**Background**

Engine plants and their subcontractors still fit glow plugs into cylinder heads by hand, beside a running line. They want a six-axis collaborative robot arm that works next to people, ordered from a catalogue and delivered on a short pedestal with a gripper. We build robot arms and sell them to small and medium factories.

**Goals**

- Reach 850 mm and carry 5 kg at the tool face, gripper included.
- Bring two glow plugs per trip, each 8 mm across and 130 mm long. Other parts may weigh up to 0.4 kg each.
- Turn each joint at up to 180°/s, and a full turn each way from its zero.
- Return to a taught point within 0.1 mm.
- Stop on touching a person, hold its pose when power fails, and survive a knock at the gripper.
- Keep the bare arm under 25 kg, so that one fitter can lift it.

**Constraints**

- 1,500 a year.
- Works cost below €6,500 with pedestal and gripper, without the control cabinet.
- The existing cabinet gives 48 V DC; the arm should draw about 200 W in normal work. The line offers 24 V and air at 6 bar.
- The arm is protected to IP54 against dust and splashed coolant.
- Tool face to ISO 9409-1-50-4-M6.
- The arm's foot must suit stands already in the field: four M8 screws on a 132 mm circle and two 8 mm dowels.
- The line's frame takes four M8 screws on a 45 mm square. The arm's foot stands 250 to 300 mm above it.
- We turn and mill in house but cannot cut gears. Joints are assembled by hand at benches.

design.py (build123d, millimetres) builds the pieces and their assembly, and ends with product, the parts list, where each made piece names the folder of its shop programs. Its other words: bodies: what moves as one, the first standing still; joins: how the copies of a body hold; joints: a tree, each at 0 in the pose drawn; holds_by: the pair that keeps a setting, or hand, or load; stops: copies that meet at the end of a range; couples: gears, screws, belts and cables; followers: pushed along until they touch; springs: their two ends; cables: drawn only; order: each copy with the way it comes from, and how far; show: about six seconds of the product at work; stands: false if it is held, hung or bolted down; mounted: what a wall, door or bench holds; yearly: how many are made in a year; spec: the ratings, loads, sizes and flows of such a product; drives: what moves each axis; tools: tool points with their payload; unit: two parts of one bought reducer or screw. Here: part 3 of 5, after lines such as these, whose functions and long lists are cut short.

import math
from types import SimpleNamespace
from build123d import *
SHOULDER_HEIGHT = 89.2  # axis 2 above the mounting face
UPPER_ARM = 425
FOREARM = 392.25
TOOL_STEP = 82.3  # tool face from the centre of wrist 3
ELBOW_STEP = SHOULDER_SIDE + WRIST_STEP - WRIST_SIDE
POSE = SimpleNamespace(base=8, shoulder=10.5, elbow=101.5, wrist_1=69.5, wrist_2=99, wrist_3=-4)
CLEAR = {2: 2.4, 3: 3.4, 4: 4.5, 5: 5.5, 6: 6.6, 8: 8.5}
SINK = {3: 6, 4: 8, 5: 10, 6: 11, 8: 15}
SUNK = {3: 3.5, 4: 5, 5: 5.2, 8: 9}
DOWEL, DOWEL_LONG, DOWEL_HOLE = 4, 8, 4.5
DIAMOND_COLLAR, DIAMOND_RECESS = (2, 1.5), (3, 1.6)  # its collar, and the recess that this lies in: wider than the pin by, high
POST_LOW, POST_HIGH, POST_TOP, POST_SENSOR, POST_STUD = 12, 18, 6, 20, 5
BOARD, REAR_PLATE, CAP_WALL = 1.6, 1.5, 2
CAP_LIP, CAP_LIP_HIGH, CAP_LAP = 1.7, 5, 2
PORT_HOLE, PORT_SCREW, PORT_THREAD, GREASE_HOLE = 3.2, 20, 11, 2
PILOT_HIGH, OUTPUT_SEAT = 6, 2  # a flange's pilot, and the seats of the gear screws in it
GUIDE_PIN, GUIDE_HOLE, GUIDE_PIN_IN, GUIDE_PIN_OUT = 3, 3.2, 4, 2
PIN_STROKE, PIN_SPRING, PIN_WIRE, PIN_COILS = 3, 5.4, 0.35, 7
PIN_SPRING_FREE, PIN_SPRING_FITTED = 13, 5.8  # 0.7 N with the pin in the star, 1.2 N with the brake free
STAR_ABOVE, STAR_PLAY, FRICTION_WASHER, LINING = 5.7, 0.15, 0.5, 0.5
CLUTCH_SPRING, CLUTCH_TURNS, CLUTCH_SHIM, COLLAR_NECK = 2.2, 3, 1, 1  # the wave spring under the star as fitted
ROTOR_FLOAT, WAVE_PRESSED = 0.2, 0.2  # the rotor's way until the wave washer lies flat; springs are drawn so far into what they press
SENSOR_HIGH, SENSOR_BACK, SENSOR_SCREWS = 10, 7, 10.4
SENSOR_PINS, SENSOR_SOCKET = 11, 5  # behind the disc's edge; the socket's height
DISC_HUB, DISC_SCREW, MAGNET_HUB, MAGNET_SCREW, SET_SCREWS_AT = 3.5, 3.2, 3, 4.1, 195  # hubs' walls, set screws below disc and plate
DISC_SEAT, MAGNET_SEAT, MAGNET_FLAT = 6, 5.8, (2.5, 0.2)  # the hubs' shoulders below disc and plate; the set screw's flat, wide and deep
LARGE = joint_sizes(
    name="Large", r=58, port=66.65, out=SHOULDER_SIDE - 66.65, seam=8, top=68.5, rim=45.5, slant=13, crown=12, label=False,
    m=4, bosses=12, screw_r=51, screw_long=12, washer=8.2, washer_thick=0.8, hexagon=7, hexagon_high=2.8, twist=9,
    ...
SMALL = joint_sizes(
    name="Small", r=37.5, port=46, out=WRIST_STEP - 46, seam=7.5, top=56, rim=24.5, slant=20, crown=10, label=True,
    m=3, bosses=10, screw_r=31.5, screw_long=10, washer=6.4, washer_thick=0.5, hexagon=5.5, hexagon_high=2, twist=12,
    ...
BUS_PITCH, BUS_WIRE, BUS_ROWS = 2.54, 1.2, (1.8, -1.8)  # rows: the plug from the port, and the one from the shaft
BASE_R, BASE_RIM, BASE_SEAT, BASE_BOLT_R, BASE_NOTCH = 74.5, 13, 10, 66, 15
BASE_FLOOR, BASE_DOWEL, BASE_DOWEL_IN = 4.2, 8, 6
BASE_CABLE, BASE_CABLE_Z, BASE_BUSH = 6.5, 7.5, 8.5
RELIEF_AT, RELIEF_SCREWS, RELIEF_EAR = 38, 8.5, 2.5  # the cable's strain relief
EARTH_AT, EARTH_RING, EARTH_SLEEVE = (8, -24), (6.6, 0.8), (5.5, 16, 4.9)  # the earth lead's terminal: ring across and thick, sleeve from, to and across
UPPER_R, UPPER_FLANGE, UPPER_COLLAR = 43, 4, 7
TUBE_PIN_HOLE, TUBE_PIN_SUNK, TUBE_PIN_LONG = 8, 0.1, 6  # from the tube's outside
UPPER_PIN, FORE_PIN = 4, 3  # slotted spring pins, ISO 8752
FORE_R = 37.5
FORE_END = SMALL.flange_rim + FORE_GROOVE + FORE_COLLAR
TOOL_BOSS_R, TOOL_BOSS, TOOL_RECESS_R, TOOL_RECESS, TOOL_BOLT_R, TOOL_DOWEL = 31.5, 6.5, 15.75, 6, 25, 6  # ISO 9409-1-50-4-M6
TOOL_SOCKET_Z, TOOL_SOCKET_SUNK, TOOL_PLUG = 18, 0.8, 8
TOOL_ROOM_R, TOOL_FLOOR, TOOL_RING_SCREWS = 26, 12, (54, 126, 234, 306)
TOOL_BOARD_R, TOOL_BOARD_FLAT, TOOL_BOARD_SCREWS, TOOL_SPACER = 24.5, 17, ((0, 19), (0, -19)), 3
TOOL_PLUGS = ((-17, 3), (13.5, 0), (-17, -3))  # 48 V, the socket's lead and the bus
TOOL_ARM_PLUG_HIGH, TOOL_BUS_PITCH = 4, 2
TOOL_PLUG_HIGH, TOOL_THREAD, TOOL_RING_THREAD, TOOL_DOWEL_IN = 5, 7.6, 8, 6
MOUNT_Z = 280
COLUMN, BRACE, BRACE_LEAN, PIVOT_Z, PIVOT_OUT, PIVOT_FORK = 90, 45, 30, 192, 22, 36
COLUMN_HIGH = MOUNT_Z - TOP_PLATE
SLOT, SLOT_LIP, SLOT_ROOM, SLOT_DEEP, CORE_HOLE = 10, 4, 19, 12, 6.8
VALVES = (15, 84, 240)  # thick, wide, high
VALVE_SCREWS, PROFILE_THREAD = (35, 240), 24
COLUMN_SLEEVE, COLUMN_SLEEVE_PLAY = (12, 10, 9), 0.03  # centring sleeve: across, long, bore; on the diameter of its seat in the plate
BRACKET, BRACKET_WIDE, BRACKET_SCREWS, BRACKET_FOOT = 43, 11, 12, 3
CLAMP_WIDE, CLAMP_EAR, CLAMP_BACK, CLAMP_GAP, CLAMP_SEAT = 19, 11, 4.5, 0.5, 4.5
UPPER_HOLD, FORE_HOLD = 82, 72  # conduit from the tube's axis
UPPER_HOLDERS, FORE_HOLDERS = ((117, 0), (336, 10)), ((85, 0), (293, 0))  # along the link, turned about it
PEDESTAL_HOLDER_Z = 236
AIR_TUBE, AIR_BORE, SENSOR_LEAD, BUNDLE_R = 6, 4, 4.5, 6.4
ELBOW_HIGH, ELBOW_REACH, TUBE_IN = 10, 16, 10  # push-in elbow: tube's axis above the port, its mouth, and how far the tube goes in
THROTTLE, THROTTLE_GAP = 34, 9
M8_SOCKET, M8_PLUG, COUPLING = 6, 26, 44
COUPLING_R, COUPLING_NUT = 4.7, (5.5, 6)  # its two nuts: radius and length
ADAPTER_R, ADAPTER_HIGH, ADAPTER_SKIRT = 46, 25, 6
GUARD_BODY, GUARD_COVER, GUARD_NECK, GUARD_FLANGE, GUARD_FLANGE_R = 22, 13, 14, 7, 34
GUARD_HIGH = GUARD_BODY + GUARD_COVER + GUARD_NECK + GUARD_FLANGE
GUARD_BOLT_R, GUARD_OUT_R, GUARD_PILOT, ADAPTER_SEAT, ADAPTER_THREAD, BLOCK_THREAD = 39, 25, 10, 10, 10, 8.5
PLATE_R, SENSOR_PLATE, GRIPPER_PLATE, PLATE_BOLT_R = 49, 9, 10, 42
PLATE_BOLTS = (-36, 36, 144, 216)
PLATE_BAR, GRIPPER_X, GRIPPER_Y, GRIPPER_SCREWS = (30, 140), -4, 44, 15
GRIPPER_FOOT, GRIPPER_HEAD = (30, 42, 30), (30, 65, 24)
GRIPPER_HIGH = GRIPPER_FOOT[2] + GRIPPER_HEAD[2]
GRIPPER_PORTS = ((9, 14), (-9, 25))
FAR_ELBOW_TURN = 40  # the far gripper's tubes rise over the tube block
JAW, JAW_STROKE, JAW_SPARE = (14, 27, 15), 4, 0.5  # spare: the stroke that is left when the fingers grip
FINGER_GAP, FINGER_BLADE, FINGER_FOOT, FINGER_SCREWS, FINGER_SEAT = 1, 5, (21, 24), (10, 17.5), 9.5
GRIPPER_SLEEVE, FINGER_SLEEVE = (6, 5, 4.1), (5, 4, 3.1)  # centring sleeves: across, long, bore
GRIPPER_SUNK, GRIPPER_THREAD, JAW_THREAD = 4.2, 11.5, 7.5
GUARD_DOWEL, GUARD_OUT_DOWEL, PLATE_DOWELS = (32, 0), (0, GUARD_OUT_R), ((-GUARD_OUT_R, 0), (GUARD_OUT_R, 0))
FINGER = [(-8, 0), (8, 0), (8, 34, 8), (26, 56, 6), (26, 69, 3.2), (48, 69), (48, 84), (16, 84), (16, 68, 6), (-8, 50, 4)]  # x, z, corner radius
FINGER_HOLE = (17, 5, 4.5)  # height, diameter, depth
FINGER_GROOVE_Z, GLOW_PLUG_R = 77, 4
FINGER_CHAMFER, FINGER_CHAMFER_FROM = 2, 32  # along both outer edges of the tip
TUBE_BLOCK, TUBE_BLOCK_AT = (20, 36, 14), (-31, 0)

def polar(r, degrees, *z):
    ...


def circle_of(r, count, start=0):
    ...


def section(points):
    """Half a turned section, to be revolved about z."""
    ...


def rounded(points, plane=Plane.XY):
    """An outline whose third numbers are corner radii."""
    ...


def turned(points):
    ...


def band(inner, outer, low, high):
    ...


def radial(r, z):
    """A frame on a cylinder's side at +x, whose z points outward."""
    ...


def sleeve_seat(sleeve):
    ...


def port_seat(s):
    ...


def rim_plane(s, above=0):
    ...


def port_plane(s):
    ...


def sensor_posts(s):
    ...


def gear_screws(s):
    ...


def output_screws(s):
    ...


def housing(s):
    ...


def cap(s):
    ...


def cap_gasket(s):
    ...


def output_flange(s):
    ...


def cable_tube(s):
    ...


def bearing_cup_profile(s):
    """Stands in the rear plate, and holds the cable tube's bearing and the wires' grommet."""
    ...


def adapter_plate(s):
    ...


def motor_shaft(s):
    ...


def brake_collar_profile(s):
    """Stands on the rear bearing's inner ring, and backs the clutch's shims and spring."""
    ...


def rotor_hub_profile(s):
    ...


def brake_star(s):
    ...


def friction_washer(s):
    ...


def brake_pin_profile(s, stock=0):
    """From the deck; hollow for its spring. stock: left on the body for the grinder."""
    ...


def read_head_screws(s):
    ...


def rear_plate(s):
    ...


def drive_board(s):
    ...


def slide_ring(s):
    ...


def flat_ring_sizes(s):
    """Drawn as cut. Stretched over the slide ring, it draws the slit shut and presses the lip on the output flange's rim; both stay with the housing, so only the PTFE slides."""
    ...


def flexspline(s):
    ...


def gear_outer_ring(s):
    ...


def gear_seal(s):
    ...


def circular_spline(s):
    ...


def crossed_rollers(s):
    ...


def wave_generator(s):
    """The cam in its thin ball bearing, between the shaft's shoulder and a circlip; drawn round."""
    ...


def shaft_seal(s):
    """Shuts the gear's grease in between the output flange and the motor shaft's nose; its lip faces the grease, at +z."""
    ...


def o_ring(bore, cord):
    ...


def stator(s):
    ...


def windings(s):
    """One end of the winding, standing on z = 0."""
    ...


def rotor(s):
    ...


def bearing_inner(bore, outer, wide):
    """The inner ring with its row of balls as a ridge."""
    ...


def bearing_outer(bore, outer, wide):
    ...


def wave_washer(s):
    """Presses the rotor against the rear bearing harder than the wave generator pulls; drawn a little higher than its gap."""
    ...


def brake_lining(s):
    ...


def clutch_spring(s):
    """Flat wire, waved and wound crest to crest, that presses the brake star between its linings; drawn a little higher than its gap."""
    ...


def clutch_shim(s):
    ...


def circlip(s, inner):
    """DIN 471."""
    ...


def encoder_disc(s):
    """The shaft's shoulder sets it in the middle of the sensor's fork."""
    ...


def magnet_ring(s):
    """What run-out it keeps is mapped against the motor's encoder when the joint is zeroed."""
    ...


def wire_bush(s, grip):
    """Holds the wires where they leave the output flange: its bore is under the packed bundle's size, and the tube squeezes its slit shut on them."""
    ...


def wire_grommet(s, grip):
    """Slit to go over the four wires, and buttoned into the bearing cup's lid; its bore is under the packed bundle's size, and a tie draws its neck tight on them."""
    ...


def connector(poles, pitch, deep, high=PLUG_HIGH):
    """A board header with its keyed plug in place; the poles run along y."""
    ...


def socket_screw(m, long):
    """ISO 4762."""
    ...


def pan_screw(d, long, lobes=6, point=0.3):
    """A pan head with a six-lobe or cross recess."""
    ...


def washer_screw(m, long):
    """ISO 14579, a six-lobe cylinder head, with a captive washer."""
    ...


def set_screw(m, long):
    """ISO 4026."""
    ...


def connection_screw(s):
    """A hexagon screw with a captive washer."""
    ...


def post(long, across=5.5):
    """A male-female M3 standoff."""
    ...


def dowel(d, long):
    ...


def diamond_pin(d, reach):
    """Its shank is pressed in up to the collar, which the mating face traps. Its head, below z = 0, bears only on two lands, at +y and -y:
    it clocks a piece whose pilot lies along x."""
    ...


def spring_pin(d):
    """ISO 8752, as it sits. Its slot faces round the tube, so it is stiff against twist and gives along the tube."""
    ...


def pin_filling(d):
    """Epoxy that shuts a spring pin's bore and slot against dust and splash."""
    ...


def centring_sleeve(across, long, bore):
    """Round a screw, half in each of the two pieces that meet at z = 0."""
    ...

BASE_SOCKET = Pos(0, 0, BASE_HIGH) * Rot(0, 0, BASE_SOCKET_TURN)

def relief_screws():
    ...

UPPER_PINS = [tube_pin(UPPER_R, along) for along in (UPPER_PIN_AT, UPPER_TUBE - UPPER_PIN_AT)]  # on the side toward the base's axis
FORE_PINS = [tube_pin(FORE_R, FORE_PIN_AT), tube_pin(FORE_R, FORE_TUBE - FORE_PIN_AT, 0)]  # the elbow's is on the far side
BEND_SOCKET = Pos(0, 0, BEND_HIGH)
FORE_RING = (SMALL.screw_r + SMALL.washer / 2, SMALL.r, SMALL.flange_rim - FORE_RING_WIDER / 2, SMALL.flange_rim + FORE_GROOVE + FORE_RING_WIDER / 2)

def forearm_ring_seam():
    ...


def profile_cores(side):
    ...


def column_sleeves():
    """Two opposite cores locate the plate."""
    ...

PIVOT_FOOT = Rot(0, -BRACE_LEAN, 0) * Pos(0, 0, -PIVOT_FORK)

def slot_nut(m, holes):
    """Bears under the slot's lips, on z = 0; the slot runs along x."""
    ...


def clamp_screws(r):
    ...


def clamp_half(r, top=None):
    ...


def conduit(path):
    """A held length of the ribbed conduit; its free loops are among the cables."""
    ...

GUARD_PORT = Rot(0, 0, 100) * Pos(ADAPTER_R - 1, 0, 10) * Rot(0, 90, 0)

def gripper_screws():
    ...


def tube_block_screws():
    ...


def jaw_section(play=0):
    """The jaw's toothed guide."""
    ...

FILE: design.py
def make_gripper_body():
    with BuildPart() as body:
        Box(*GRIPPER_FOOT, align=(Align.CENTER, Align.CENTER, Align.MIN))
        with Locations((0, 0, GRIPPER_FOOT[2])):
            Box(*GRIPPER_HEAD, align=(Align.CENTER, Align.CENTER, Align.MIN))
        extrude(jaw_section(0.04), amount=GRIPPER_HEAD[1], both=True, mode=Mode.SUBTRACT)
        with Locations(*[(0, y, 12) for y in (-GRIPPER_FOOT[1] / 2, GRIPPER_FOOT[1] / 2)]):  # switch grooves
            Box(5, 4, 24, mode=Mode.SUBTRACT)
        with Locations((0, -GRIPPER_SCREWS), (0, GRIPPER_SCREWS)):
            Hole(2, GRIPPER_THREAD)
            Hole(GRIPPER_SLEEVE[0] / 2, GRIPPER_SLEEVE[1] / 2)
        with Locations(*[Pos(-GRIPPER_FOOT[0] / 2, y, z) * Rot(0, -90, 0) for y, z in GRIPPER_PORTS]):
            Hole(2.5, 6)
        with Locations(*[Pos(x, y, GRIPPER_HIGH - 17) * Rot(90, 0, 0) for x in (-11, 11) for y in (-GRIPPER_HEAD[1] / 2, GRIPPER_HEAD[1] / 2)]):
            Hole(1.25, 4)
    return body.part


def make_gripper_jaw():
    with BuildPart() as jaw:
        extrude(jaw_section().moved(Pos(0, JAW_SPARE, 0)), amount=JAW[1], dir=(0, 1, 0))
        with Locations(*[(0, y, GRIPPER_HIGH + 1) for y in FINGER_SCREWS]):
            Hole(1.5, JAW_THREAD)
            Hole(FINGER_SLEEVE[0] / 2, FINGER_SLEEVE[1] / 2)
    return jaw.part


def make_gripper_switch():
    """The proximity switch's holder, under the end of the guide."""
    with BuildPart() as holder:
        with Locations((0, GRIPPER_FOOT[1] / 2, GRIPPER_FOOT[2])):
            Box(24, (GRIPPER_HEAD[1] - GRIPPER_FOOT[1]) / 2 - 1, 10, align=(Align.CENTER, Align.MIN, Align.MAX))
        with Locations(*[Pos(x, GRIPPER_HEAD[1] / 2 - 1, GRIPPER_FOOT[2] - 5) * Rot(90, 0, 0) for x in (-7, 7)]):
            Cylinder(2.75, 3)
            Hole(1.2, 2)
    return holder.part


def finger(hand):
    """hand: 1 or -1, the side of the glow plug on which it stands."""
    wide, high = FINGER_FOOT
    inner = Plane.XZ.offset(-hand * FINGER_GAP)
    with BuildPart() as blade:
        extrude(rounded(FINGER, inner), amount=FINGER_BLADE, dir=(0, hand, 0))
        with BuildSketch(inner):
            Rectangle(2 * FINGER[1][0], high, align=(Align.CENTER, Align.MIN))
        extrude(amount=wide, dir=(0, hand, 0))
        with Locations((0, 0, FINGER_GROOVE_Z)):
            Cylinder(GLOW_PLUG_R, 200, rotation=(0, 90, 0), mode=Mode.SUBTRACT)
        for x, z in FINGER[5:7]:
            for deep in (0, FINGER_CHAMFER):
                with BuildSketch(inner.offset(hand * (deep - FINGER_BLADE))):
                    with Locations((x, z + math.copysign(0.5, z - FINGER_GROOVE_Z))):
                        SlotCenterToCenter(2 * (x - FINGER_CHAMFER_FROM), 2 * (FINGER_CHAMFER - deep) + 1)
            loft(mode=Mode.SUBTRACT)
        with Locations(*[(0, hand * y) for y in FINGER_SCREWS]):
            add(turned([(0, 0), (CLEAR[3] / 2, 0), (CLEAR[3] / 2, FINGER_SEAT), (SINK[3] / 2, FINGER_SEAT), (SINK[3] / 2, high), (0, high)]), mode=Mode.SUBTRACT)
            add(sleeve_seat(FINGER_SLEEVE), rotation=(180, 0, 0), mode=Mode.SUBTRACT)
        with Locations(Pos(0, hand * (FINGER_GAP + wide), FINGER_HOLE[0]) * Rot(-90 * hand, 0, 0)):
            Hole(FINGER_HOLE[1] / 2, FINGER_HOLE[2])
    return blade.part


def make_glow_plug():
    r = GLOW_PLUG_R
    return turned([(0, 0), (1.8, 0, 0.4), (1.8, 9), (r, 9, 0.5), (r, 46), (r - 0.4, 46), (r - 0.4, 102), (2, 104), (2, 112), (1.6, 112), (1.6, 130, 0.8), (0, 130)])


def make_push_in_elbow():
    """M5, for 6 mm tube, which leaves along x."""
    with BuildPart() as elbow:
        revolve(section([(0, -4), (2.5, -4, 0.3), (2.5, 0), (4.5, 0), (4.5, 3), (4, 3), (4, ELBOW_HIGH), (0, ELBOW_HIGH)]), Axis.Z)
        with Locations(Pos(0, 0, ELBOW_HIGH) * Rot(0, 90, 0)):
            add(turned([(0, -5), (5, -5, 1), (5, ELBOW_REACH - 3), (4, ELBOW_REACH - 3), (4, ELBOW_REACH - 1.5), (5.5, ELBOW_REACH - 1.5), (5.5, ELBOW_REACH), (0, ELBOW_REACH)]))
            add(turned([(0, -2), (1.5, -2), (1.5, ELBOW_REACH - TUBE_IN), (AIR_TUBE / 2, ELBOW_REACH - TUBE_IN), (AIR_TUBE / 2, ELBOW_REACH), (0, ELBOW_REACH)]), mode=Mode.SUBTRACT)
        revolve(section(band(0, 1.1, -4, ELBOW_HIGH)), Axis.Z, mode=Mode.SUBTRACT)
    return elbow.part


def make_throttle_valve():
    """In line with its tube, along z."""
    end = THROTTLE / 2
    half = [(6, end - 3), (4.5, end - 3), (4.5, end - 2), (5.5, end - 2), (5.5, end), (AIR_TUBE / 2, end), (AIR_TUBE / 2, end - TUBE_IN), (0, end - TUBE_IN)]
    with BuildPart() as valve:
        revolve(section([(r, -z) for r, z in half[::-1]] + half), Axis.Z)
        with Locations(Rot(0, 90, 0)):
            add(turned([(0, 0), (5.5, 0), (5.5, 15), (4.5, 15), (4.5, 18), (1.5, 18), (1.5, 22), (3, 22), (3, 28, 0.5), (0, 28)]))
        with Locations((7, 0, -9), (7, 0, 9)):
            Cylinder(3.5, 9, rotation=(90, 0, 0))
            Cylinder(1.6, 9, rotation=(90, 0, 0), mode=Mode.SUBTRACT)
        Cylinder(AIR_BORE / 2, THROTTLE, mode=Mode.SUBTRACT)
    return valve.part


def make_lead_coupling():
    """An M8 plug and socket in line with a sensor lead."""
    r, nut = SENSOR_LEAD / 2, COUPLING_NUT[1]
    half = [(COUPLING_R, 0.5), (4, 0.5), (4, nut), (COUPLING_R, nut), (COUPLING_R, 14), (3.2, COUPLING / 2), (r, COUPLING / 2), (r, COUPLING / 2 - 6), (0, COUPLING / 2 - 6)]
    return turned([*[(x, -z) for x, z in half[::-1]], *half])


def make_lead_coupling_nut():
    r, long = COUPLING_NUT
    with BuildPart() as nut:
        revolve(section([(4, 0.5), (r, 0.5, 0.5), (r, long, 0.5), (4, long)]), Axis.Z)
        with PolarLocations(r, 12):
            Cylinder(0.5, 2 * long, mode=Mode.SUBTRACT)
    return nut.part


# ================================================================ the pieces that come in sizes
def make_large_housing():
    return housing(LARGE)


def make_large_cap():
    return cap(LARGE)


def make_large_cap_gasket():
    return cap_gasket(LARGE)


def make_large_output_flange():
    return output_flange(LARGE)


def make_large_cable_tube():
    return cable_tube(LARGE)


def make_large_bearing_cup():
    return turned(bearing_cup_profile(LARGE))


def make_large_adapter_plate():
    return adapter_plate(LARGE)


def make_large_motor_shaft():
    return motor_shaft(LARGE)


def make_large_rotor_hub():
    return turned(rotor_hub_profile(LARGE))


def make_large_brake_collar():
    return turned(brake_collar_profile(LARGE))


def make_large_brake_star():
    return brake_star(LARGE)


def make_large_rear_plate():
    return rear_plate(LARGE)


def make_large_drive_board():
    return drive_board(LARGE)


def make_large_slide_ring():
    return slide_ring(LARGE)


def make_large_flat_ring():
    return turned(band(*flat_ring_sizes(LARGE)))


def make_large_flexspline():
    return flexspline(LARGE)


def make_large_output_bearing_outer_ring():
    return gear_outer_ring(LARGE)


def make_large_output_bearing_seal():
    return gear_seal(LARGE)


def make_large_circular_spline():
    return circular_spline(LARGE)


def make_large_crossed_rollers():
    return crossed_rollers(LARGE)


def make_large_wave_generator():
    return wave_generator(LARGE)


def make_large_motor_stator():
    return stator(LARGE)


def make_large_motor_winding():
    return windings(LARGE)


def make_large_motor_rotor():
    return rotor(LARGE)


def make_large_bearing_inner_ring():
    return bearing_inner(*LARGE.bearing)


def make_large_bearing_outer_ring():
    return bearing_outer(*LARGE.bearing)


def make_large_bearing_wave_washer():
    return wave_washer(LARGE)


def make_large_tube_bearing_inner_ring():
    return bearing_inner(*LARGE.tube_bearing)


def make_large_tube_bearing_outer_ring():
    return bearing_outer(*LARGE.tube_bearing)


def make_large_adapter_o_ring():
    return o_ring(2 * LARGE.hat_r + 4, LARGE.cord)


def make_large_flange_o_ring():
    return o_ring(2 * math.ceil(LARGE.pitch_r), LARGE.cord)


def make_large_friction_washer():
    return friction_washer(LARGE)


def make_large_brake_lining():
    return brake_lining(LARGE)


def make_large_clutch_spring():
    return clutch_spring(LARGE)


def make_large_clutch_shim():
    return clutch_shim(LARGE)


def make_large_shaft_seal():
    return shaft_seal(LARGE)


def make_large_circlip():
    return circlip(LARGE, LARGE.clip_groove)


def make_large_cam_circlip():
    return circlip(LARGE, LARGE.cam_groove)


def make_large_encoder_disc():
    return encoder_disc(LARGE)


def make_large_output_encoder_ring():
    return magnet_ring(LARGE)


def make_large_wire_bush():
    return wire_bush(LARGE, LARGE.wire_grip)


def make_large_wire_grommet():
    return wire_grommet(LARGE, LARGE.wire_grip)

def make_elbow_wire_bush():
    return wire_bush(LARGE, SMALL.wire_grip)


def make_elbow_wire_grommet():
    return wire_grommet(LARGE, SMALL.wire_grip)


def make_large_motor_plug():
    return connector(3, LARGE.motor_pitch, 7)


def make_large_connection_screw():
    return connection_screw(LARGE)


def make_small_housing():
    return housing(SMALL)


def make_small_cap():
    return cap(SMALL)


def make_small_cap_gasket():
    return cap_gasket(SMALL)


def make_small_output_flange():
    return output_flange(SMALL)


def make_small_cable_tube():
    return cable_tube(SMALL)


def make_small_bearing_cup():
    return turned(bearing_cup_profile(SMALL))


def make_small_adapter_plate():
    return adapter_plate(SMALL)


def make_small_motor_shaft():
    return motor_shaft(SMALL)


def make_small_rotor_hub():
    return turned(rotor_hub_profile(SMALL))


def make_small_brake_collar():
    return turned(brake_collar_profile(SMALL))


def make_small_brake_star():
    return brake_star(SMALL)


def make_small_rear_plate():
    return rear_plate(SMALL)


def make_small_drive_board():
    return drive_board(SMALL)


def make_small_slide_ring():
    return slide_ring(SMALL)


def make_small_flat_ring():
    return turned(band(*flat_ring_sizes(SMALL)))


def make_small_flexspline():
    return flexspline(SMALL)


def make_small_output_bearing_outer_ring():
    return gear_outer_ring(SMALL)


def make_small_output_bearing_seal():
    return gear_seal(SMALL)


def make_small_circular_spline():
    return circular_spline(SMALL)


def make_small_crossed_rollers():
    return crossed_rollers(SMALL)


def make_small_wave_generator():
    return wave_generator(SMALL)


def make_small_motor_stator():
    return stator(SMALL)


def make_small_motor_winding():
    return windings(SMALL)


def make_small_motor_rotor():
    return rotor(SMALL)


def make_small_bearing_inner_ring():
    return bearing_inner(*SMALL.bearing)


def make_small_bearing_outer_ring():
    return bearing_outer(*SMALL.bearing)


def make_small_bearing_wave_washer():
    return wave_washer(SMALL)


def make_small_tube_bearing_inner_ring():
    return bearing_inner(*SMALL.tube_bearing)


def make_small_tube_bearing_outer_ring():
    return bearing_outer(*SMALL.tube_bearing)


def make_small_adapter_o_ring():
    return o_ring(2 * SMALL.hat_r + 4, SMALL.cord)


def make_small_flange_o_ring():
    return o_ring(2 * math.ceil(SMALL.pitch_r), SMALL.cord)


def make_small_friction_washer():
    return friction_washer(SMALL)


def make_small_brake_lining():
    return brake_lining(SMALL)


def make_small_clutch_spring():
    return clutch_spring(SMALL)


def make_small_clutch_shim():
    return clutch_shim(SMALL)


def make_small_shaft_seal():
    return shaft_seal(SMALL)


def make_small_circlip():
    return circlip(SMALL, SMALL.clip_groove)


def make_small_cam_circlip():
    return circlip(SMALL, SMALL.cam_groove)


def make_small_encoder_disc():
    return encoder_disc(SMALL)


def make_small_output_encoder_ring():
    return magnet_ring(SMALL)


def make_small_wire_bush():
    return wire_bush(SMALL, SMALL.wire_grip)


def make_small_wire_grommet():
    return wire_grommet(SMALL, SMALL.wire_grip)


def make_small_motor_plug():
    return connector(3, SMALL.motor_pitch, 4)


def make_small_connection_screw():
    return connection_screw(SMALL)


def make_brake_pin():
    return turned(brake_pin_profile(SMALL))


def make_long_brake_pin():
    return turned(brake_pin_profile(LARGE))


def make_brake_spring():
    return turned(band(PIN_SPRING / 2 - PIN_WIRE, PIN_SPRING / 2, 0, PIN_SPRING_FITTED))


def make_forearm_flat_ring():
    with BuildPart() as ring:
        revolve(section(band(*FORE_RING)), Axis.Z)
        revolve(section(band(*forearm_ring_seam())), Axis.Z, mode=Mode.SUBTRACT)
    return ring.part


def make_left_finger():
    return finger(1)


def make_right_finger():
    return finger(-1)


def make_upper_holder_saddle():
    return clamp_half(UPPER_R, UPPER_HOLD - BRACKET / 2)


def make_upper_holder_strap():
    return clamp_half(UPPER_R)


def make_forearm_holder_saddle():
    return clamp_half(FORE_R, FORE_HOLD - BRACKET / 2)


def make_forearm_holder_strap():
    return clamp_half(FORE_R)


def make_pedestal_conduit():
    return conduit(CONDUITS["pedestal"])


def make_upper_arm_conduit():
    return conduit(CONDUITS["upper arm"])


def make_forearm_conduit():
    return conduit(CONDUITS["forearm"])


def make_bus_plug():
    return connector(2, BUS_PITCH, 2.5)


def make_power_plug():
    return connector(2, SMALL.power_pitch, 4)


def make_signal_plug():
    return connector(5, 1.25, 3.5, TOOL_PLUG_HIGH)


def make_tool_supply_plug():
    return connector(2, SMALL.power_pitch, 5, TOOL_ARM_PLUG_HIGH)


def make_tool_bus_plug():
    return connector(2, TOOL_BUS_PITCH, 5, TOOL_ARM_PLUG_HIGH)


def make_tool_socket_plug():
    return connector(8, 1.25, 4, TOOL_PLUG_HIGH)


def make_board_post():
    return post(POST_LOW - SMALL.pillar)


def make_plate_post():
    return post(POST_HIGH)


def make_cap_post():
    return post(POST_TOP, 5)


def make_sensor_post():
    return post(POST_SENSOR)


def make_cable_bush():
    return turned([(BASE_CABLE / 2, -14), (BASE_BUSH / 2 + 0.2, -14, 0.4), (BASE_BUSH / 2 + 0.2, 0), (5, 0), (5, 1.5, 0.5), (BASE_CABLE / 2, 1.5)])


def make_disc_set_screw():
    return set_screw(3, 4)


def make_ring_set_screw():
    return set_screw(2, 3)


def make_air_tube():
    return turned(band(AIR_BORE / 2, AIR_TUBE / 2, 0, THROTTLE_GAP + 2 * TUBE_IN))


def make_slot_nut_m8():
    return slot_nut(8, [0])


def make_slot_nut_m3():
    return slot_nut(3, [-BRACKET_SCREWS, BRACKET_SCREWS])


def make_guide_pin():
    return dowel(GUIDE_PIN, GUIDE_PIN_IN + GUIDE_PIN_OUT)


def make_upper_spring_pin():
    return spring_pin(UPPER_PIN)


def make_upper_pin_filling():
    return pin_filling(UPPER_PIN)


def make_forearm_spring_pin():
    return spring_pin(FORE_PIN)


def make_forearm_pin_filling():
    return pin_filling(FORE_PIN)


def make_base_dowel():
    return dowel(BASE_DOWEL, 16)


def make_tool_dowel():
    return diamond_pin(TOOL_DOWEL, TOOL_DOWEL_IN)


def make_sensor_dowel():
    return diamond_pin(DOWEL, DOWEL_LONG / 2)


def make_dowel():
    return dowel(DOWEL, DOWEL_LONG)


def make_column_sleeve():
    return centring_sleeve(*COLUMN_SLEEVE)


def make_gripper_sleeve():
    return centring_sleeve(*GRIPPER_SLEEVE)


def make_finger_sleeve():
    return centring_sleeve(*FINGER_SLEEVE)


def make_cap_screw():
    return pan_screw(3, 6)


def make_port_screw():
    return washer_screw(3, PORT_SCREW)


def make_earth_screw():
    return washer_screw(3, 5)


def make_sensor_screw():
    return socket_screw(3, 14)


def make_holder_screw():
    return pan_screw(3.5, 16, 4, 2.8)


def make_bracket_screw():
    return pan_screw(2.9, 13, 4, 2.3)


def make_screw_m2x5():
    return socket_screw(2, 5)


def make_screw_m3x6():
    return socket_screw(3, 6)


def make_screw_m3x10():
    return socket_screw(3, 10)


def make_screw_m3x12():
    return socket_screw(3, 12)


def make_screw_m3x16():
    return socket_screw(3, 16)


def make_screw_m3x25():
    return socket_screw(3, 25)


def make_screw_m4x12():
    return socket_screw(4, 12)


def make_screw_m4x14():
    return socket_screw(4, 14)


def make_screw_m4x25():
    return socket_screw(4, 25)


def make_screw_m4x35():
    return socket_screw(4, 35)


def make_screw_m5x10():
    return socket_screw(5, 10)


def make_screw_m5x12():
    return socket_screw(5, 12)


def make_screw_m6x16():
    return socket_screw(6, 16)


def make_screw_m8x16():
    return socket_screw(8, 16)


def make_screw_m8x25():
    return socket_screw(8, 25)


def make_screw_m8x30():
    return socket_screw(8, 30)


def make_board_spacer():
    return turned(band(1.6, 3, 0, TOOL_SPACER))


def turn(degrees):
    return Rot(0, 0, degrees)


def up(z):
    return Pos(0, 0, z)


FLIP = Rot(180, 0, 0)


def port_of(s, frame):
    return frame * port_plane(s).location


def held_by_port(s, socket):
    return socket * port_plane(s).location.inverse()


BASE_AT = up(MOUNT_Z)
HOUSING_1 = up(MOUNT_Z + SHOULDER_HEIGHT) * turn(POSE.base - 90)
OUTPUT_1 = BASE_AT * BASE_SOCKET * up(LARGE.out)
OUTPUT_2 = port_of(LARGE, HOUSING_1) * up(LARGE.out)
HOUSING_2 = OUTPUT_2 * turn(POSE.shoulder)
HOUSING_3 = HOUSING_2 * Pos(UPPER_ARM, 0) * turn(180)
OUTPUT_3 = HOUSING_3 * turn(180 + POSE.elbow)
BEND_AT = OUTPUT_3 * up(-ELBOW_STEP)
HOUSING_4 = BEND_AT * Pos(FOREARM, 0) * Rot(0, 180, 0)
OUTPUT_4 = HOUSING_4 * turn(POSE.wrist_1)
HOUSING_5 = held_by_port(SMALL, OUTPUT_4 * up(-SMALL.out))
OUTPUT_5 = HOUSING_5 * turn(POSE.wrist_2)
HOUSING_6 = held_by_port(SMALL, OUTPUT_5 * up(-SMALL.out))
OUTPUT_6 = HOUSING_6 * turn(POSE.wrist_3)
TOOL_AT = OUTPUT_6 * up(-TOOL_STEP) * FLIP

# case, driven: the links that carry the housing and the output; stands: the joint stands on its output
JOINTS = [SimpleNamespace(name=name, s=s, at=at, out=out, case=case, driven=driven, stands=stands) for name, s, at, out, case, driven, stands in (
    ("base", LARGE, HOUSING_1, OUTPUT_1, "turret", "pedestal", True),
    ("shoulder", LARGE, HOUSING_2, OUTPUT_2, "upper arm", "turret", True),
    ("elbow", LARGE, HOUSING_3, OUTPUT_3, "upper arm", "forearm", False),
    ("wrist 1", SMALL, HOUSING_4, OUTPUT_4, "forearm", "wrist link", False),
    ("wrist 2", SMALL, HOUSING_5, OUTPUT_5, "wrist link", "hand link", False),
    ("wrist 3", SMALL, HOUSING_6, OUTPUT_6, "hand link", "tool", False),
)]
BASE, SHOULDER, ELBOW, WRIST_1, WRIST_2, WRIST_3 = JOINTS


def point(frame, *at):
    return [round(v, 3) for v in (frame * Pos(*at)).position]


def way(frame, *along):
    return [round(v, 6) for v in ((frame * Pos(*(along or (0, 0, 1)))).position - frame.position).normalized()]


# ================================================================ where each copy goes, what joins it, and in which order
PLACES, BODIES, JOINS, ORDER = {}, {"pedestal": []}, [], []


def put(piece, body, *places):
    """Adds copies of a piece to a body, and gives their names."""
    known = PLACES.setdefault(piece, [])
    names = [f"{piece}-{len(known) + k + 1}" for k in range(len(places))]
    known += places
    BODIES.setdefault(body, []).extend(names)
    return names


def join(these, that, how):
    JOINS.extend([this, that[0], how] for this in these)


def step(names, frame, sign=1, travel=40):
    """They come along the frame's z."""
    return {"put": names, "from": way(frame, 0, 0, sign), "travel": travel}


def sideways(names, frame, drop, travel):
    """They come along the frame's x, then drop along its z."""
    return {"put": names, "path": [[drop * v for v in way(frame)], [travel * v for v in way(frame, 1, 0, 0)]]}


def twist_on(group, s, socket, sign):
    """Over the screw heads and locked by a twist; sign is 1 if the side with the keyholes moves."""
    return {**step([f"@{group}"], socket, sign, 60), "turn": {"at": point(socket, 0, 0, 0), "axis": way(socket), "angle": -sign * s.twist}}


def prepare_socket(s, body, socket, owner):
    """The guide pin, and the screws that stand out for the keyholes."""
    pin = guide_pin(s, body, socket, owner)
    screws = put(f"{s.name} connection screw", body, *[socket * turn(a) * Pos(s.screw_r, 0, s.flange_rim) for a in s.screws])
    return [step(pin, socket), step(screws, socket)]


def guide_pin(s, body, socket, owner):
    pin = put("Guide pin", body, socket * Pos(-s.screw_r, 0, -GUIDE_PIN_IN))
    join(pin, owner, "press")
    return pin


def port_screw(s, body, socket):
    """Goes in once the flange is home."""
    seat = socket * port_seat(s)
    return step(put("Port screw", body, seat), seat, 1, PORT_SCREW + 2)


def cross_pin(size, body, mouth, tube, spigot):
    """Driven in while the bonding fixture holds the tube on its shoulders, then filled."""
    pin, filling = (put(f"{size} {piece}", body, mouth * up(-TUBE_PIN_SUNK)) for piece in ("spring pin", "pin filling"))
    join(tube + spigot, pin, "press")
    join(filling, pin, "glue")
    return [step(pin, mouth), {"put": filling, "in_place": "poured"}]


def plug_at(s, degrees):
    return turn(degrees) * Pos(s.plug_r, 0, s.board_top)


def bus_plugs(s):
    return [plug_at(s, s.bus_at) * Pos(x, 0) for x in BUS_ROWS]


def build_joint(j):
    """A joint as it leaves its bench: motor and gear from the mouth, then brake, board and encoders from behind."""
    s, at, out, size = j.s, j.at, j.out, j.s.name
    spin, catch, far = f"{j.name} rotor", f"{j.name} brake pin", 3 * s.r
    wires = "Elbow" if j is ELBOW else size  # the elbow passes the wrists' thinner wires
    keyed = at * turn(SET_SCREWS_AT)  # a key reaches the set screws over the rim's low side
    fixed = lambda piece, *places: put(piece, j.case, *[at * p for p in places or [up(0)]])
    spun = lambda piece, *places: put(piece, spin, *[keyed * p for p in places or [up(0)]])
    driven = lambda piece, *places: put(piece, j.driven, *[out * p for p in places or [up(0)]])
    front, rear = (lambda names: step(names, at, -1, far)), (lambda names: step(names, at, 1, far))
    on_posts = lambda z: [turn(a) * Pos(s.post_r, 0, z) for a in s.posts]
    seats = up(s.ceiling), up(s.adapter_top - s.bearing[2])
    brake_at, sensor_at = turn(s.brake_at) * Pos(s.pin_r, 0), turn(s.sensor_at) * Pos(s.disc_r, 0, s.deck + POST_SENSOR)

    j.housing, j.stator = fixed(f"{size} housing"), fixed(f"{size} motor stator")
    coils = fixed(f"{size} motor winding", up(s.stack_to), up(s.stack_from) * FLIP)
    shaft, hub, j.rotor, j.cam = spun(f"{size} motor shaft"), spun(f"{size} rotor hub"), spun(f"{size} motor rotor"), spun(f"{size} wave generator")
    inner, outer = spun(f"{size} bearing inner ring", *seats), fixed(f"{size} bearing outer ring", *seats)
    preload, adapter = fixed(f"{size} bearing wave washer", seats[1] * up(-s.wave_thick - ROTOR_FLOAT - WAVE_PRESSED / 2)), fixed(f"{size} adapter plate")
    rear_seal, front_seal = fixed(f"{size} adapter O-ring", up(s.gear_back - 0.4 * s.cord)), driven(f"{size} flange O-ring", up(s.gear_front + 0.4 * s.cord))
    j.hat, ring, lip = fixed(f"{size} flexspline"), fixed(f"{size} output bearing outer ring"), fixed(f"{size} output bearing seal")
    j.spline, rollers = driven(f"{size} circular spline"), driven(f"{size} crossed rollers")
    ring_screws = fixed(f"Screw M{s.m}x{s.fixed_long}", *[Pos(x, y, s.gear_front + s.spline + 0.5) * FLIP for x, y in gear_screws(s)])
    cam_clip, nose_seal = spun(f"{size} cam circlip", up(s.cam_front)), driven(f"{size} shaft seal", up(s.well))
    flange, tube, guard = driven(f"{size} output flange"), put(f"{size} cable tube", j.driven, keyed), driven(f"{wires} wire bush", up(-s.out - PILOT_HIGH))
    flange_screws = driven(f"Screw M{s.m}x{s.output_long}", *[Pos(x, y, -s.out - OUTPUT_SEAT) * FLIP for x, y in output_screws(s)])

    j.spring, j.pin = fixed("Brake spring", brake_at * up(s.pin_floor)), put("Long brake pin" if s is LARGE else "Brake pin", catch, at * brake_at * up(s.deck))
    collar, j.linings = spun(f"{size} brake collar"), spun(f"{size} brake lining", up(s.star - LINING), up(s.star + s.star_thick))
    washers = spun(f"{size} friction washer", up(s.brake), up(s.star + s.star_thick + LINING), up(s.clip - FRICTION_WASHER))
    j.star = put(f"{size} brake star", f"{j.name} brake star", at * up(s.star))
    shim, press = spun(f"{size} clutch shim", up(s.shim)), spun(f"{size} clutch spring", up(s.shim + CLUTCH_SHIM - WAVE_PRESSED / 2))
    clip = spun(f"{size} circlip", up(s.clip))
    low = fixed("Board post", *on_posts(s.deck + s.pillar)) if s.pillar < POST_LOW else []
    high, top = fixed("Plate post", *on_posts(s.board_top)), fixed("Cap post", *on_posts(s.plate + REAR_PLATE))
    legs = fixed("Sensor post", *[Pos(x, y, s.deck) for x, y in sensor_posts(s)])
    board, j.solenoid = fixed(f"{size} drive board", up(s.board)), fixed("Brake solenoid", brake_at * up(s.board_top))
    j.plunger = put("Brake solenoid plunger", f"{j.name} plunger", at * brake_at * up(s.board_top))
    plugs = fixed("Bus plug", *bus_plugs(s)) + fixed(f"{size} motor plug", plug_at(s, s.motor_at)) + fixed("Signal plug", turn(s.head_plug[1]) * Pos(s.head_plug[0], 0, s.board_top))
    plugs += fixed("Encoder socket", turn(s.sensor_at) * Pos(s.disc_r + SENSOR_PINS, 0, s.board_top))
    if s is LARGE:
        plugs += fixed("Spade terminal", *[plug_at(s, a) * Pos(0, y * s.power_pitch) for a in s.power_at for y in (-0.5, 0.5)])
    else:
        plugs += fixed("Power plug", *[plug_at(s, a) for a in s.power_at])
    disc, sensor = spun(f"{size} encoder disc"), fixed("Encoder sensor", sensor_at)
    sensor_screws = fixed("Sensor screw", *[Pos(x, y, s.deck + POST_SENSOR + SENSOR_HIGH) for x, y in sensor_posts(s)])
    disc_screw = spun("Disc set screw", radial(s.flat + 4, s.disc - DISC_SCREW))
    magnet_screw = put("Ring set screw", j.driven, keyed * radial(s.tube_r - MAGNET_FLAT[1] + MAGNET_HUB, s.plate - MAGNET_SCREW))
    magnet, plate = put(f"{size} output encoder ring", j.driven, keyed), fixed(f"{size} rear plate", up(s.plate))
    cup, grommet, tie = fixed(f"{size} bearing cup"), fixed(f"{wires} wire grommet", up(s.cup_top)), fixed("Wire tie", up(s.tie))
    steady = fixed(f"{size} tube bearing outer ring", up(s.plate)) + driven(f"{size} tube bearing inner ring", up(s.plate))
    head = fixed("Output encoder head", turn(s.head_at) * Pos(s.magnet_r, 0, s.plate))
    head_screws = fixed("Screw M2x5", *[Pos(x, y, s.plate + REAR_PLATE) for x, y in read_head_screws(s)])

    for these, that, how in ((j.stator, j.housing, "glue"), (hub, shaft, "glue"), (j.rotor, hub, "glue"), (inner, shaft, "press"), (tube, flange, "press"), (clip + cam_clip, shaft, "snap"),
                             (j.linings[:1], washers, "glue"), (j.linings[1:], washers[1:], "glue"), (plugs + j.solenoid, board, "solder"),
                             (cup, plate, "glue"), (steady[:1], cup, "press"), (nose_seal, flange, "press"), (guard, tube, "press"), (grommet, cup, "press"), (tie, grommet, "tie")):
        join(these, that, how)
    return [
        front(j.housing), front(j.stator + coils), front(outer[:1] + inner[:1]),
        # The rear bearing guides the shaft, and the gear's bore the adapter plate, before the magnets pull; a sleeve through the rear wall backs the inner ring while the shaft is pressed home
        {"group": f"{j.name} rotor set", "steps": [front(shaft), front(hub), front(j.rotor), front(outer[1:] + inner[1:]), front(preload), front(adapter)]}, front([f"@{j.name} rotor set"]),
        front(rear_seal), front(j.hat + ring + lip + j.spline + rollers + j.cam), front(ring_screws), front(cam_clip), front(front_seal),
        {"group": f"{j.name} output", "steps": [front(flange), rear(nose_seal), rear(tube)]}, front([f"@{j.name} output"]), front(flange_screws),
        # The clutch is run in and tried with a torque gauge, and its pack of shims corrected, before the board covers it
        rear(j.spring), rear(j.pin), *[rear([one]) for one in (*collar, *shim, *press, washers[0], j.linings[0], *j.star, j.linings[1], *washers[1:], *clip)], rear(low + legs),
        {"group": f"{j.name} board", "steps": [rear(board), rear(plugs), rear(j.solenoid + j.plunger)]}, rear([f"@{j.name} board"]), rear(high),
        rear(disc + sensor), rear(sensor_screws), step(disc_screw, keyed * radial(0, 0), 1, 8), rear(magnet), step(magnet_screw, keyed * radial(0, 0), 1, 8),
        {"group": f"{j.name} rear plate", "steps": [rear(plate), rear(cup), front(steady), front(head), rear(head_screws)]}, rear([f"@{j.name} rear plate"]), rear(top),
        # The joint's two pairs of wires are drawn through the tube, plugs and all; the slit bush and grommet close on them, with 3 mm of slack between the two for the twist
        front(guard), rear(grommet), {"put": tie, "in_place": "tied"},
    ]


def close_joint(j):
    """Once it is screwed on and plugged in: rings over the screw heads, gasket and cap."""
    s, size = j.s, j.s.name
    slide, flat = put(f"{size} slide ring", j.case, j.at), put(f"{size} flat ring", j.case, j.at)
    gasket, lid = put(f"{size} cap gasket", j.case, j.at * rim_plane(s, CAP_LAP).location), put(f"{size} cap", j.case, j.at)
    screws = put("Cap screw", j.case, *[j.at * Pos(*polar(s.post_r, a, s.cap_seat + CAP_WALL)) for a in s.posts])
    return [{"put": slide, "in_place": "opened"}, {"put": flat, "in_place": "opened"}, step(gasket, j.at, 1, 70), step(lid, j.at, 1, 70), step(screws, j.at)]


# Pedestal
column, top_plate = put("Pedestal column", "pedestal", up(0)), put("Pedestal plate", "pedestal", up(COLUMN_HIGH))
FRONT_SLOT = Plane(origin=(BRACE / 2, -COLUMN / 2, 0), x_dir=(0, 0, 1), z_dir=(0, -1, 0)).location
SIDE_FACE = Plane(origin=(-COLUMN / 2, 0, 0), x_dir=(0, 0, 1), z_dir=(-1, 0, 0)).location
PIVOT_AT = Pos(BRACE / 2, -COLUMN / 2 - PIVOT_OUT, PIVOT_Z) * turn(-90)
PEDESTAL_BRACKET = FRONT_SLOT * Pos(PEDESTAL_HOLDER_Z, 0)
nuts = put("Slot nut M8", "pedestal", FRONT_SLOT * Pos(PIVOT_Z, 0, -SLOT_LIP), *[SIDE_FACE * Pos(z, BRACE / 2, -SLOT_LIP) for z in VALVE_SCREWS])
brace = put("Pedestal brace", "pedestal", PIVOT_AT * PIVOT_FOOT)
ORDER += [
    {"put": column}, step(nuts, up(0), 1, MOUNT_Z), step(put("Slot nut M3", "pedestal", PEDESTAL_BRACKET * up(-SLOT_LIP)), up(0), 1, 60),
    {"group": "brace", "steps": [{"put": brace}, step(put("Pivot joint", "pedestal", PIVOT_AT), PIVOT_AT * PIVOT_FOOT), 
                                 sideways(put("Screw M8x25", "pedestal", PIVOT_AT * PIVOT_FOOT * up(8)), PIVOT_AT * PIVOT_FOOT, 26, 60)]},
    step(["@brace"], FRONT_SLOT), step(put("Screw M8x16", "pedestal", FRONT_SLOT * Pos(PIVOT_Z, 0, 6)), FRONT_SLOT, 1, 70),
    step(put("Valve terminal", "pedestal", SIDE_FACE), SIDE_FACE), step(put("Screw M8x16", "pedestal", *[SIDE_FACE * Pos(z, BRACE / 2, VALVES[0] - SUNK[8]) for z in VALVE_SCREWS]), SIDE_FACE),
    step(put("Column sleeve", "pedestal", *[Pos(x, y, COLUMN_HIGH) for x, y in column_sleeves()]), up(0)),
    step(top_plate, up(0)), step(put("Screw M8x30", "pedestal", *[Pos(x, y, MOUNT_Z - SUNK[8]) for x, y in profile_cores(COLUMN)]), up(0)),
]

# Base plate
base_plate, base_plug = put("Base plate", "pedestal", BASE_AT), put("Base plug", "pedestal", BASE_AT * up(BASE_FLOOR))
BUSH_AT, EARTH_SEAT = BASE_AT * radial(BASE_R, BASE_CABLE_Z), BASE_AT * Pos(*EARTH_AT, BASE_FLOOR)
bush = put("Cable bush", "pedestal", BUSH_AT)
base_dowels = put("Base dowel", "pedestal", *[BASE_AT * Pos(x, y, BASE_DOWEL_IN - 16) for x, y in circle_of(BASE_BOLT_R, 2, 90)])
join(base_dowels, top_plate, "press")
join(bush, base_plate, "press")
join(base_plug, base_plate, "glue")
ORDER += [step(base_dowels, up(0)), step(base_plate, up(0)), step(put("Screw M8x25", "pedestal", *[BASE_AT * Pos(x, y, BASE_SEAT) for x, y in circle_of(BASE_BOLT_R, 4, 45)]), up(0)),
          step(bush, BUSH_AT), step(base_plug, up(0)), step(put("Cable clamp", "pedestal", BASE_AT * Pos(RELIEF_AT, 0, BASE_FLOOR)), up(0)),
          step(put("Screw M3x6", "pedestal", *[BASE_AT * Pos(x, y, BASE_FLOOR + RELIEF_EAR) for x, y in relief_screws()]), up(0)),
          step(put("Earth terminal", "pedestal", EARTH_SEAT), up(0)), step(put("Earth screw", "pedestal", EARTH_SEAT * up(EARTH_RING[1])), up(0))]

# Base and shoulder joints stand on their outputs
owner = base_plate
for j in (BASE, SHOULDER):
    socket = j.out * up(-LARGE.out)
    ORDER += [*prepare_socket(LARGE, j.driven, socket, owner), {"group": j.name, "steps": build_joint(j)}, twist_on(j.name, LARGE, socket, 1), port_screw(LARGE, j.driven, socket)]
    owner = j.housing

# Upper arm and elbow
UPPER_ENDS = port_of(LARGE, HOUSING_2), port_of(LARGE, HOUSING_3)
upper_tube, tube_flanges = put("Upper arm tube", "upper arm", UPPER_ENDS[0] * up(UPPER_COLLAR)), put("Tube flange", "upper arm", *UPPER_ENDS)
join(tube_flanges, upper_tube, "glue")
upper_pins = sum((cross_pin("Upper", "upper arm", UPPER_ENDS[0] * up(UPPER_COLLAR) * pin, upper_tube, [end]) for pin, end in zip(UPPER_PINS, tube_flanges)), [])
tube_screws = [[sideways(put("Screw M4x12", "upper arm", end * turn(a) * Pos(LARGE.screw_r, 0, UPPER_FLANGE)), end * turn(a), 15, 80) for a in LARGE.screws] for end in UPPER_ENDS]
ORDER += [
    step(guide_pin(LARGE, "upper arm", UPPER_ENDS[0], SHOULDER.housing), UPPER_ENDS[0]),
    {"group": "upper tube", "steps": [{"put": upper_tube}, step(tube_flanges[:1], UPPER_ENDS[0], -1), step(tube_flanges[1:], UPPER_ENDS[1], -1), *upper_pins]},
    step(["@upper tube"], UPPER_ENDS[0]), *tube_screws[0], port_screw(LARGE, "upper arm", UPPER_ENDS[0]),
    {"group": "elbow", "steps": [*build_joint(ELBOW), step(guide_pin(LARGE, "upper arm", UPPER_ENDS[1], ELBOW.housing), UPPER_ENDS[1])]},
    step(["@elbow"], UPPER_ENDS[0]), *tube_screws[1], port_screw(LARGE, "upper arm", UPPER_ENDS[1]),
]

# Forearm
FORE_END_AT = port_of(SMALL, HOUSING_4)
bend, fore_tube, fore_end = put("Elbow bend", "forearm", BEND_AT), put("Forearm tube", "forearm", FORE_END_AT * up(FORE_END)), put("Forearm end", "forearm", FORE_END_AT)
fore_pins = sum((cross_pin("Forearm", "forearm", FORE_END_AT * up(FORE_END) * pin, fore_tube, end) for pin, end in zip(FORE_PINS, (fore_end, bend))), [])
join(bend + fore_end, fore_tube, "glue")
ORDER += [
    {"group": "forearm", "steps": [{"put": bend}, step(fore_tube, FORE_END_AT, -1), step(fore_end, FORE_END_AT, -1), *fore_pins,
                                   *prepare_socket(LARGE, "forearm", BEND_AT * BEND_SOCKET, bend)]},
    twist_on("forearm", LARGE, BEND_AT * BEND_SOCKET, -1), port_screw(LARGE, "forearm", BEND_AT * BEND_SOCKET),
]

# The wrist joints hang by their ports
for j in (WRIST_1, WRIST_2, WRIST_3):
    socket = port_of(SMALL, j.at)
    ORDER += [{"group": j.name, "steps": [*build_joint(j), *prepare_socket(SMALL, j.case, socket, j.housing)]}, twist_on(j.name, SMALL, socket, -1), port_screw(SMALL, j.case, socket)]

# Tool flange
RING_AT, FLANGE_AT = OUTPUT_6 * up(-SMALL.out), OUTPUT_6 * up(-TOOL_STEP)
TOOL_BOARD_AT = FLANGE_AT * up(TOOL_FLOOR + TOOL_SPACER)
TOOL_SOCKET_AT = FLANGE_AT * Pos(SMALL.r - TOOL_SOCKET_SUNK, 0, TOOL_SOCKET_Z) * Rot(0, 90, 0)
tool_ring, tool_flange, tool_plug, tool_board = put("Tool ring", "tool", RING_AT), put("Tool flange", "tool", FLANGE_AT), put("Tool flange plug", "tool", FLANGE_AT), put("Tool board", "tool", TOOL_BOARD_AT)
tool_plugs = [put(f"Tool {kind} plug", "tool", TOOL_BOARD_AT * Pos(*at, BOARD) * turn(facing))[0] for kind, at, facing in zip(("supply", "socket", "bus"), TOOL_PLUGS, (180, 0, 180))]
join(tool_plug, tool_flange, "snap")
join(tool_plugs, tool_board, "solder")
ORDER += [
    {"group": "tool flange", "steps": [
        {"put": tool_flange}, step(tool_plug, FLANGE_AT, -1), step(put("Tool socket", "tool", TOOL_SOCKET_AT), TOOL_SOCKET_AT),
        step(put("Board spacer", "tool", *[FLANGE_AT * Pos(x, y, TOOL_FLOOR) for x, y in TOOL_BOARD_SCREWS]), FLANGE_AT), step(tool_board, FLANGE_AT), step(tool_plugs, FLANGE_AT),
        step(put("Screw M3x10", "tool", *[TOOL_BOARD_AT * Pos(x, y, BOARD) for x, y in TOOL_BOARD_SCREWS]), FLANGE_AT), step(tool_ring, FLANGE_AT),
        step(put("Screw M3x12", "tool", *[RING_AT * Pos(*polar(SMALL.screw_r + 0.5, a, -SUNK[3])) for a in TOOL_RING_SCREWS]), FLANGE_AT),
        *prepare_socket(SMALL, "tool", RING_AT, tool_ring)]},
    twist_on("tool flange", SMALL, RING_AT, -1), port_screw(SMALL, "tool", RING_AT),
    {"put": put("Forearm flat ring", "forearm", FORE_END_AT), "in_place": "opened"},
]
for j in JOINTS:
    ORDER += close_joint(j)

# Gripper
GUARD_AT = TOOL_AT * up(ADAPTER_HIGH)
SENSOR_PLATE_AT = GUARD_AT * up(GUARD_HIGH)
GRIPPER_PLATE_AT = SENSOR_PLATE_AT * up(SENSOR_PLATE)
GRIPPERS = {name: GRIPPER_PLATE_AT * Pos(GRIPPER_X, y, GRIPPER_PLATE) for name, y in (("near", GRIPPER_Y), ("far", -GRIPPER_Y))}
BLOCK_AT = GRIPPER_PLATE_AT * Pos(*TUBE_BLOCK_AT, GRIPPER_PLATE)
TOOL_BRACKET = BLOCK_AT * Pos(-TUBE_BLOCK[0] / 2, 0, TUBE_BLOCK[2] / 2) * Rot(0, -90, 0) * turn(90)
GUARD_ELBOW = GUARD_AT * GUARD_PORT * turn(-25)
AIR_ELBOWS = [at * Pos(-GRIPPER_FOOT[0] / 2, y, z) * Rot(0, -90, 0) * turn(0 if name == "near" else FAR_ELBOW_TURN) for name, at in GRIPPERS.items() for y, z in GRIPPER_PORTS]
THROTTLE_AT = GUARD_ELBOW * Pos(ELBOW_REACH + THROTTLE_GAP + THROTTLE / 2, 0, ELBOW_HIGH) * Rot(0, 90, 0) * turn(90)
PIN_SEATED = up(DIAMOND_RECESS[1] - DIAMOND_COLLAR[1])
tool_adapter, tool_dowel = put("Tool adapter", "tool", TOOL_AT), put("Tool dowel", "tool", TOOL_AT * Pos(TOOL_BOLT_R, 0) * PIN_SEATED)
elbows, throttle, link_tube = put("Push-in elbow", "tool", *AIR_ELBOWS, GUARD_ELBOW), put("Throttle valve", "tool", THROTTLE_AT), put("Air tube", "tool", THROTTLE_AT * up(TUBE_IN - THROTTLE / 2) * FLIP)
join(tool_dowel, tool_adapter, "press")
join(elbows[-1:] + throttle, link_tube, "press")  # each fitting's claw ring grips the tube

def bracket_steps(body, seat, screw, end=False):
    bracket = put("End bracket" if end else "Conduit bracket", body, seat)
    return bracket, [step(bracket, seat), step(put(screw, body, *[seat * Pos(x, 0, BRACKET_FOOT) for x in (-BRACKET_SCREWS, BRACKET_SCREWS)]), seat, 1, 60)]


GUARD_DOWEL_AT = GUARD_AT * Pos(*GUARD_DOWEL, -DOWEL_LONG / 2)
sensor_plate, guard_dowel = put("Sensor plate", "tool", SENSOR_PLATE_AT), put("Dowel", "tool", GUARD_DOWEL_AT)
plate_dowels = put("Sensor dowel", "tool", SENSOR_PLATE_AT * Pos(*GUARD_OUT_DOWEL) * PIN_SEATED * turn(90)) + put("Dowel", "tool", *[GRIPPER_PLATE_AT * Pos(x, y, -DOWEL_LONG / 2) for x, y in PLATE_DOWELS])
join(guard_dowel, tool_adapter, "press")
join(plate_dowels, sensor_plate, "press")
gripper_steps, JAWS = [{"put": put("Gripper plate", "tool", GRIPPER_PLATE_AT)}], []
for name, at in GRIPPERS.items():
    case = put("Gripper body", "tool", at)
    switch = put("Gripper switch", "tool", at * turn(0 if name == "near" else 180))
    pair = [SimpleNamespace(name=f"{name} {side.lower()} jaw", side=side, hand=hand, at=at, case=case) for side, hand in (("Left", 1), ("Right", -1))]
    for jaw in pair:
        jaw.slide = put("Gripper jaw", jaw.name, at * turn(90 - 90 * jaw.hand))
    gripper_steps += [step(put("Gripper sleeve", "tool", *[at * Pos(0, y) for y in (-GRIPPER_SCREWS, GRIPPER_SCREWS)]), at), step(case + switch + pair[0].slide + pair[1].slide, at)]
    for jaw in pair:
        jaw.finger = put(f"{jaw.side} finger", jaw.name, at * up(GRIPPER_HIGH + 1))
        sleeves = put("Finger sleeve", jaw.name, *[at * Pos(0, jaw.hand * y, GRIPPER_HIGH + 1) for y in FINGER_SCREWS])
        gripper_steps += [step(sleeves, at), step(jaw.finger, at), step(put("Screw M3x16", jaw.name, *[at * Pos(0, jaw.hand * y, GRIPPER_HIGH + 1 + FINGER_SEAT) for y in FINGER_SCREWS]), at)]
    JAWS += pair
ORDER += [
    {"group": "adapter", "steps": [{"put": tool_adapter}, step(tool_dowel, TOOL_AT, -1), step(guard_dowel, TOOL_AT)]}, step(["@adapter"], TOOL_AT),
    step(put("Screw M6x16", "tool", *[TOOL_AT * Pos(x, y, ADAPTER_SEAT) for x, y in circle_of(TOOL_BOLT_R, 4, 45)]), TOOL_AT),
    step(put("Collision sensor", "tool", GUARD_AT) + put("Collision sensor flange", "tool", GUARD_AT), TOOL_AT),
    step(put("Screw M4x35", "tool", *[GUARD_AT * Pos(x, y, GUARD_BODY + GUARD_COVER - 8) for x, y in circle_of(GUARD_BOLT_R, 6, 30)]), TOOL_AT, 1, 70),
    {"group": "sensor plate", "steps": [{"put": sensor_plate}, step(plate_dowels[:1], TOOL_AT, -1), step(plate_dowels[1:], TOOL_AT)]},
    step(["@sensor plate"], TOOL_AT), step(put("Screw M5x10", "tool", *[SENSOR_PLATE_AT * Pos(x, y, SENSOR_PLATE - SUNK[5]) for x, y in circle_of(GUARD_OUT_R, 4, 45)]), TOOL_AT),
    {"group": "grippers", "steps": [*gripper_steps, step(put("Tube block", "tool", BLOCK_AT), TOOL_AT),
                                    step(put("Screw M4x14", "tool", *[GRIPPER_PLATE_AT * Pos(x, y, GRIPPER_SUNK) * FLIP for x, y in gripper_screws()]), TOOL_AT, -1),
                                    step(put("Screw M4x12", "tool", *[GRIPPER_PLATE_AT * Pos(x, y, SUNK[4]) * FLIP for x, y in tube_block_screws()]), TOOL_AT, -1)]},
    step(["@grippers"], TOOL_AT), step(put("Screw M5x12", "tool", *[GRIPPER_PLATE_AT * Pos(*polar(PLATE_BOLT_R, a, GRIPPER_PLATE - SUNK[5])) for a in PLATE_BOLTS]), TOOL_AT),
    *[step([elbow], at, 1, 15) for elbow, at in zip(elbows, (*AIR_ELBOWS, GUARD_ELBOW))], step(link_tube, THROTTLE_AT, 1, 15), step(throttle, THROTTLE_AT, 1, 15),
    *bracket_steps("tool", TOOL_BRACKET * turn(180), "Screw M3x10", True)[1],
]
GLOW_PLUGS = [at * Pos(8, 0, GRIPPER_HIGH + 1 + FINGER_GROOVE_Z) * Rot(0, 90, 0) for at in GRIPPERS.values()]
for jaw, at in zip(JAWS[::2], GLOW_PLUGS):
    ORDER.append(step(put("Glow plug", jaw.name, at), at, 1, 60))

# Holders and conduit
BRACKETS = {"pedestal": [PEDESTAL_BRACKET * turn(180)], "upper arm": [], "forearm": []}
held = {}
held["pedestal"], steps = bracket_steps("pedestal", BRACKETS["pedestal"][0], "Screw M3x12")
ORDER += steps
for body, size, link, holders, r, hold in (("upper arm", "Upper", HOUSING_2, UPPER_HOLDERS, UPPER_R, UPPER_HOLD), ("forearm", "Forearm", BEND_AT, FORE_HOLDERS, FORE_R, FORE_HOLD)):
    for along, turned_by in holders:
        at = link * Pos(along, 0) * Rot(turned_by, 0, 0) * Plane((0, 0, 0), x_dir=(0, 0, -1), z_dir=(0, -1, 0)).location
        saddle, strap = put(f"{size} holder saddle", body, at), put(f"{size} holder strap", body, at * FLIP)
        join(saddle + strap, upper_tube if body == "upper arm" else fore_tube, "clamp")
        BRACKETS[body].append(at * up(hold - BRACKET / 2))
        bracket, steps = bracket_steps(body, BRACKETS[body][-1], "Bracket screw", along == FORE_HOLDERS[-1][0])
        held[body] = held.get(body, []) + bracket
        ORDER += [step(saddle, at, 1, 60), step(strap, at, -1, 50), step(put("Holder screw", body, *[at * FLIP * Pos(x, y, CLAMP_SEAT) for x, y in clamp_screws(r)]), at, -1, 45), *steps]
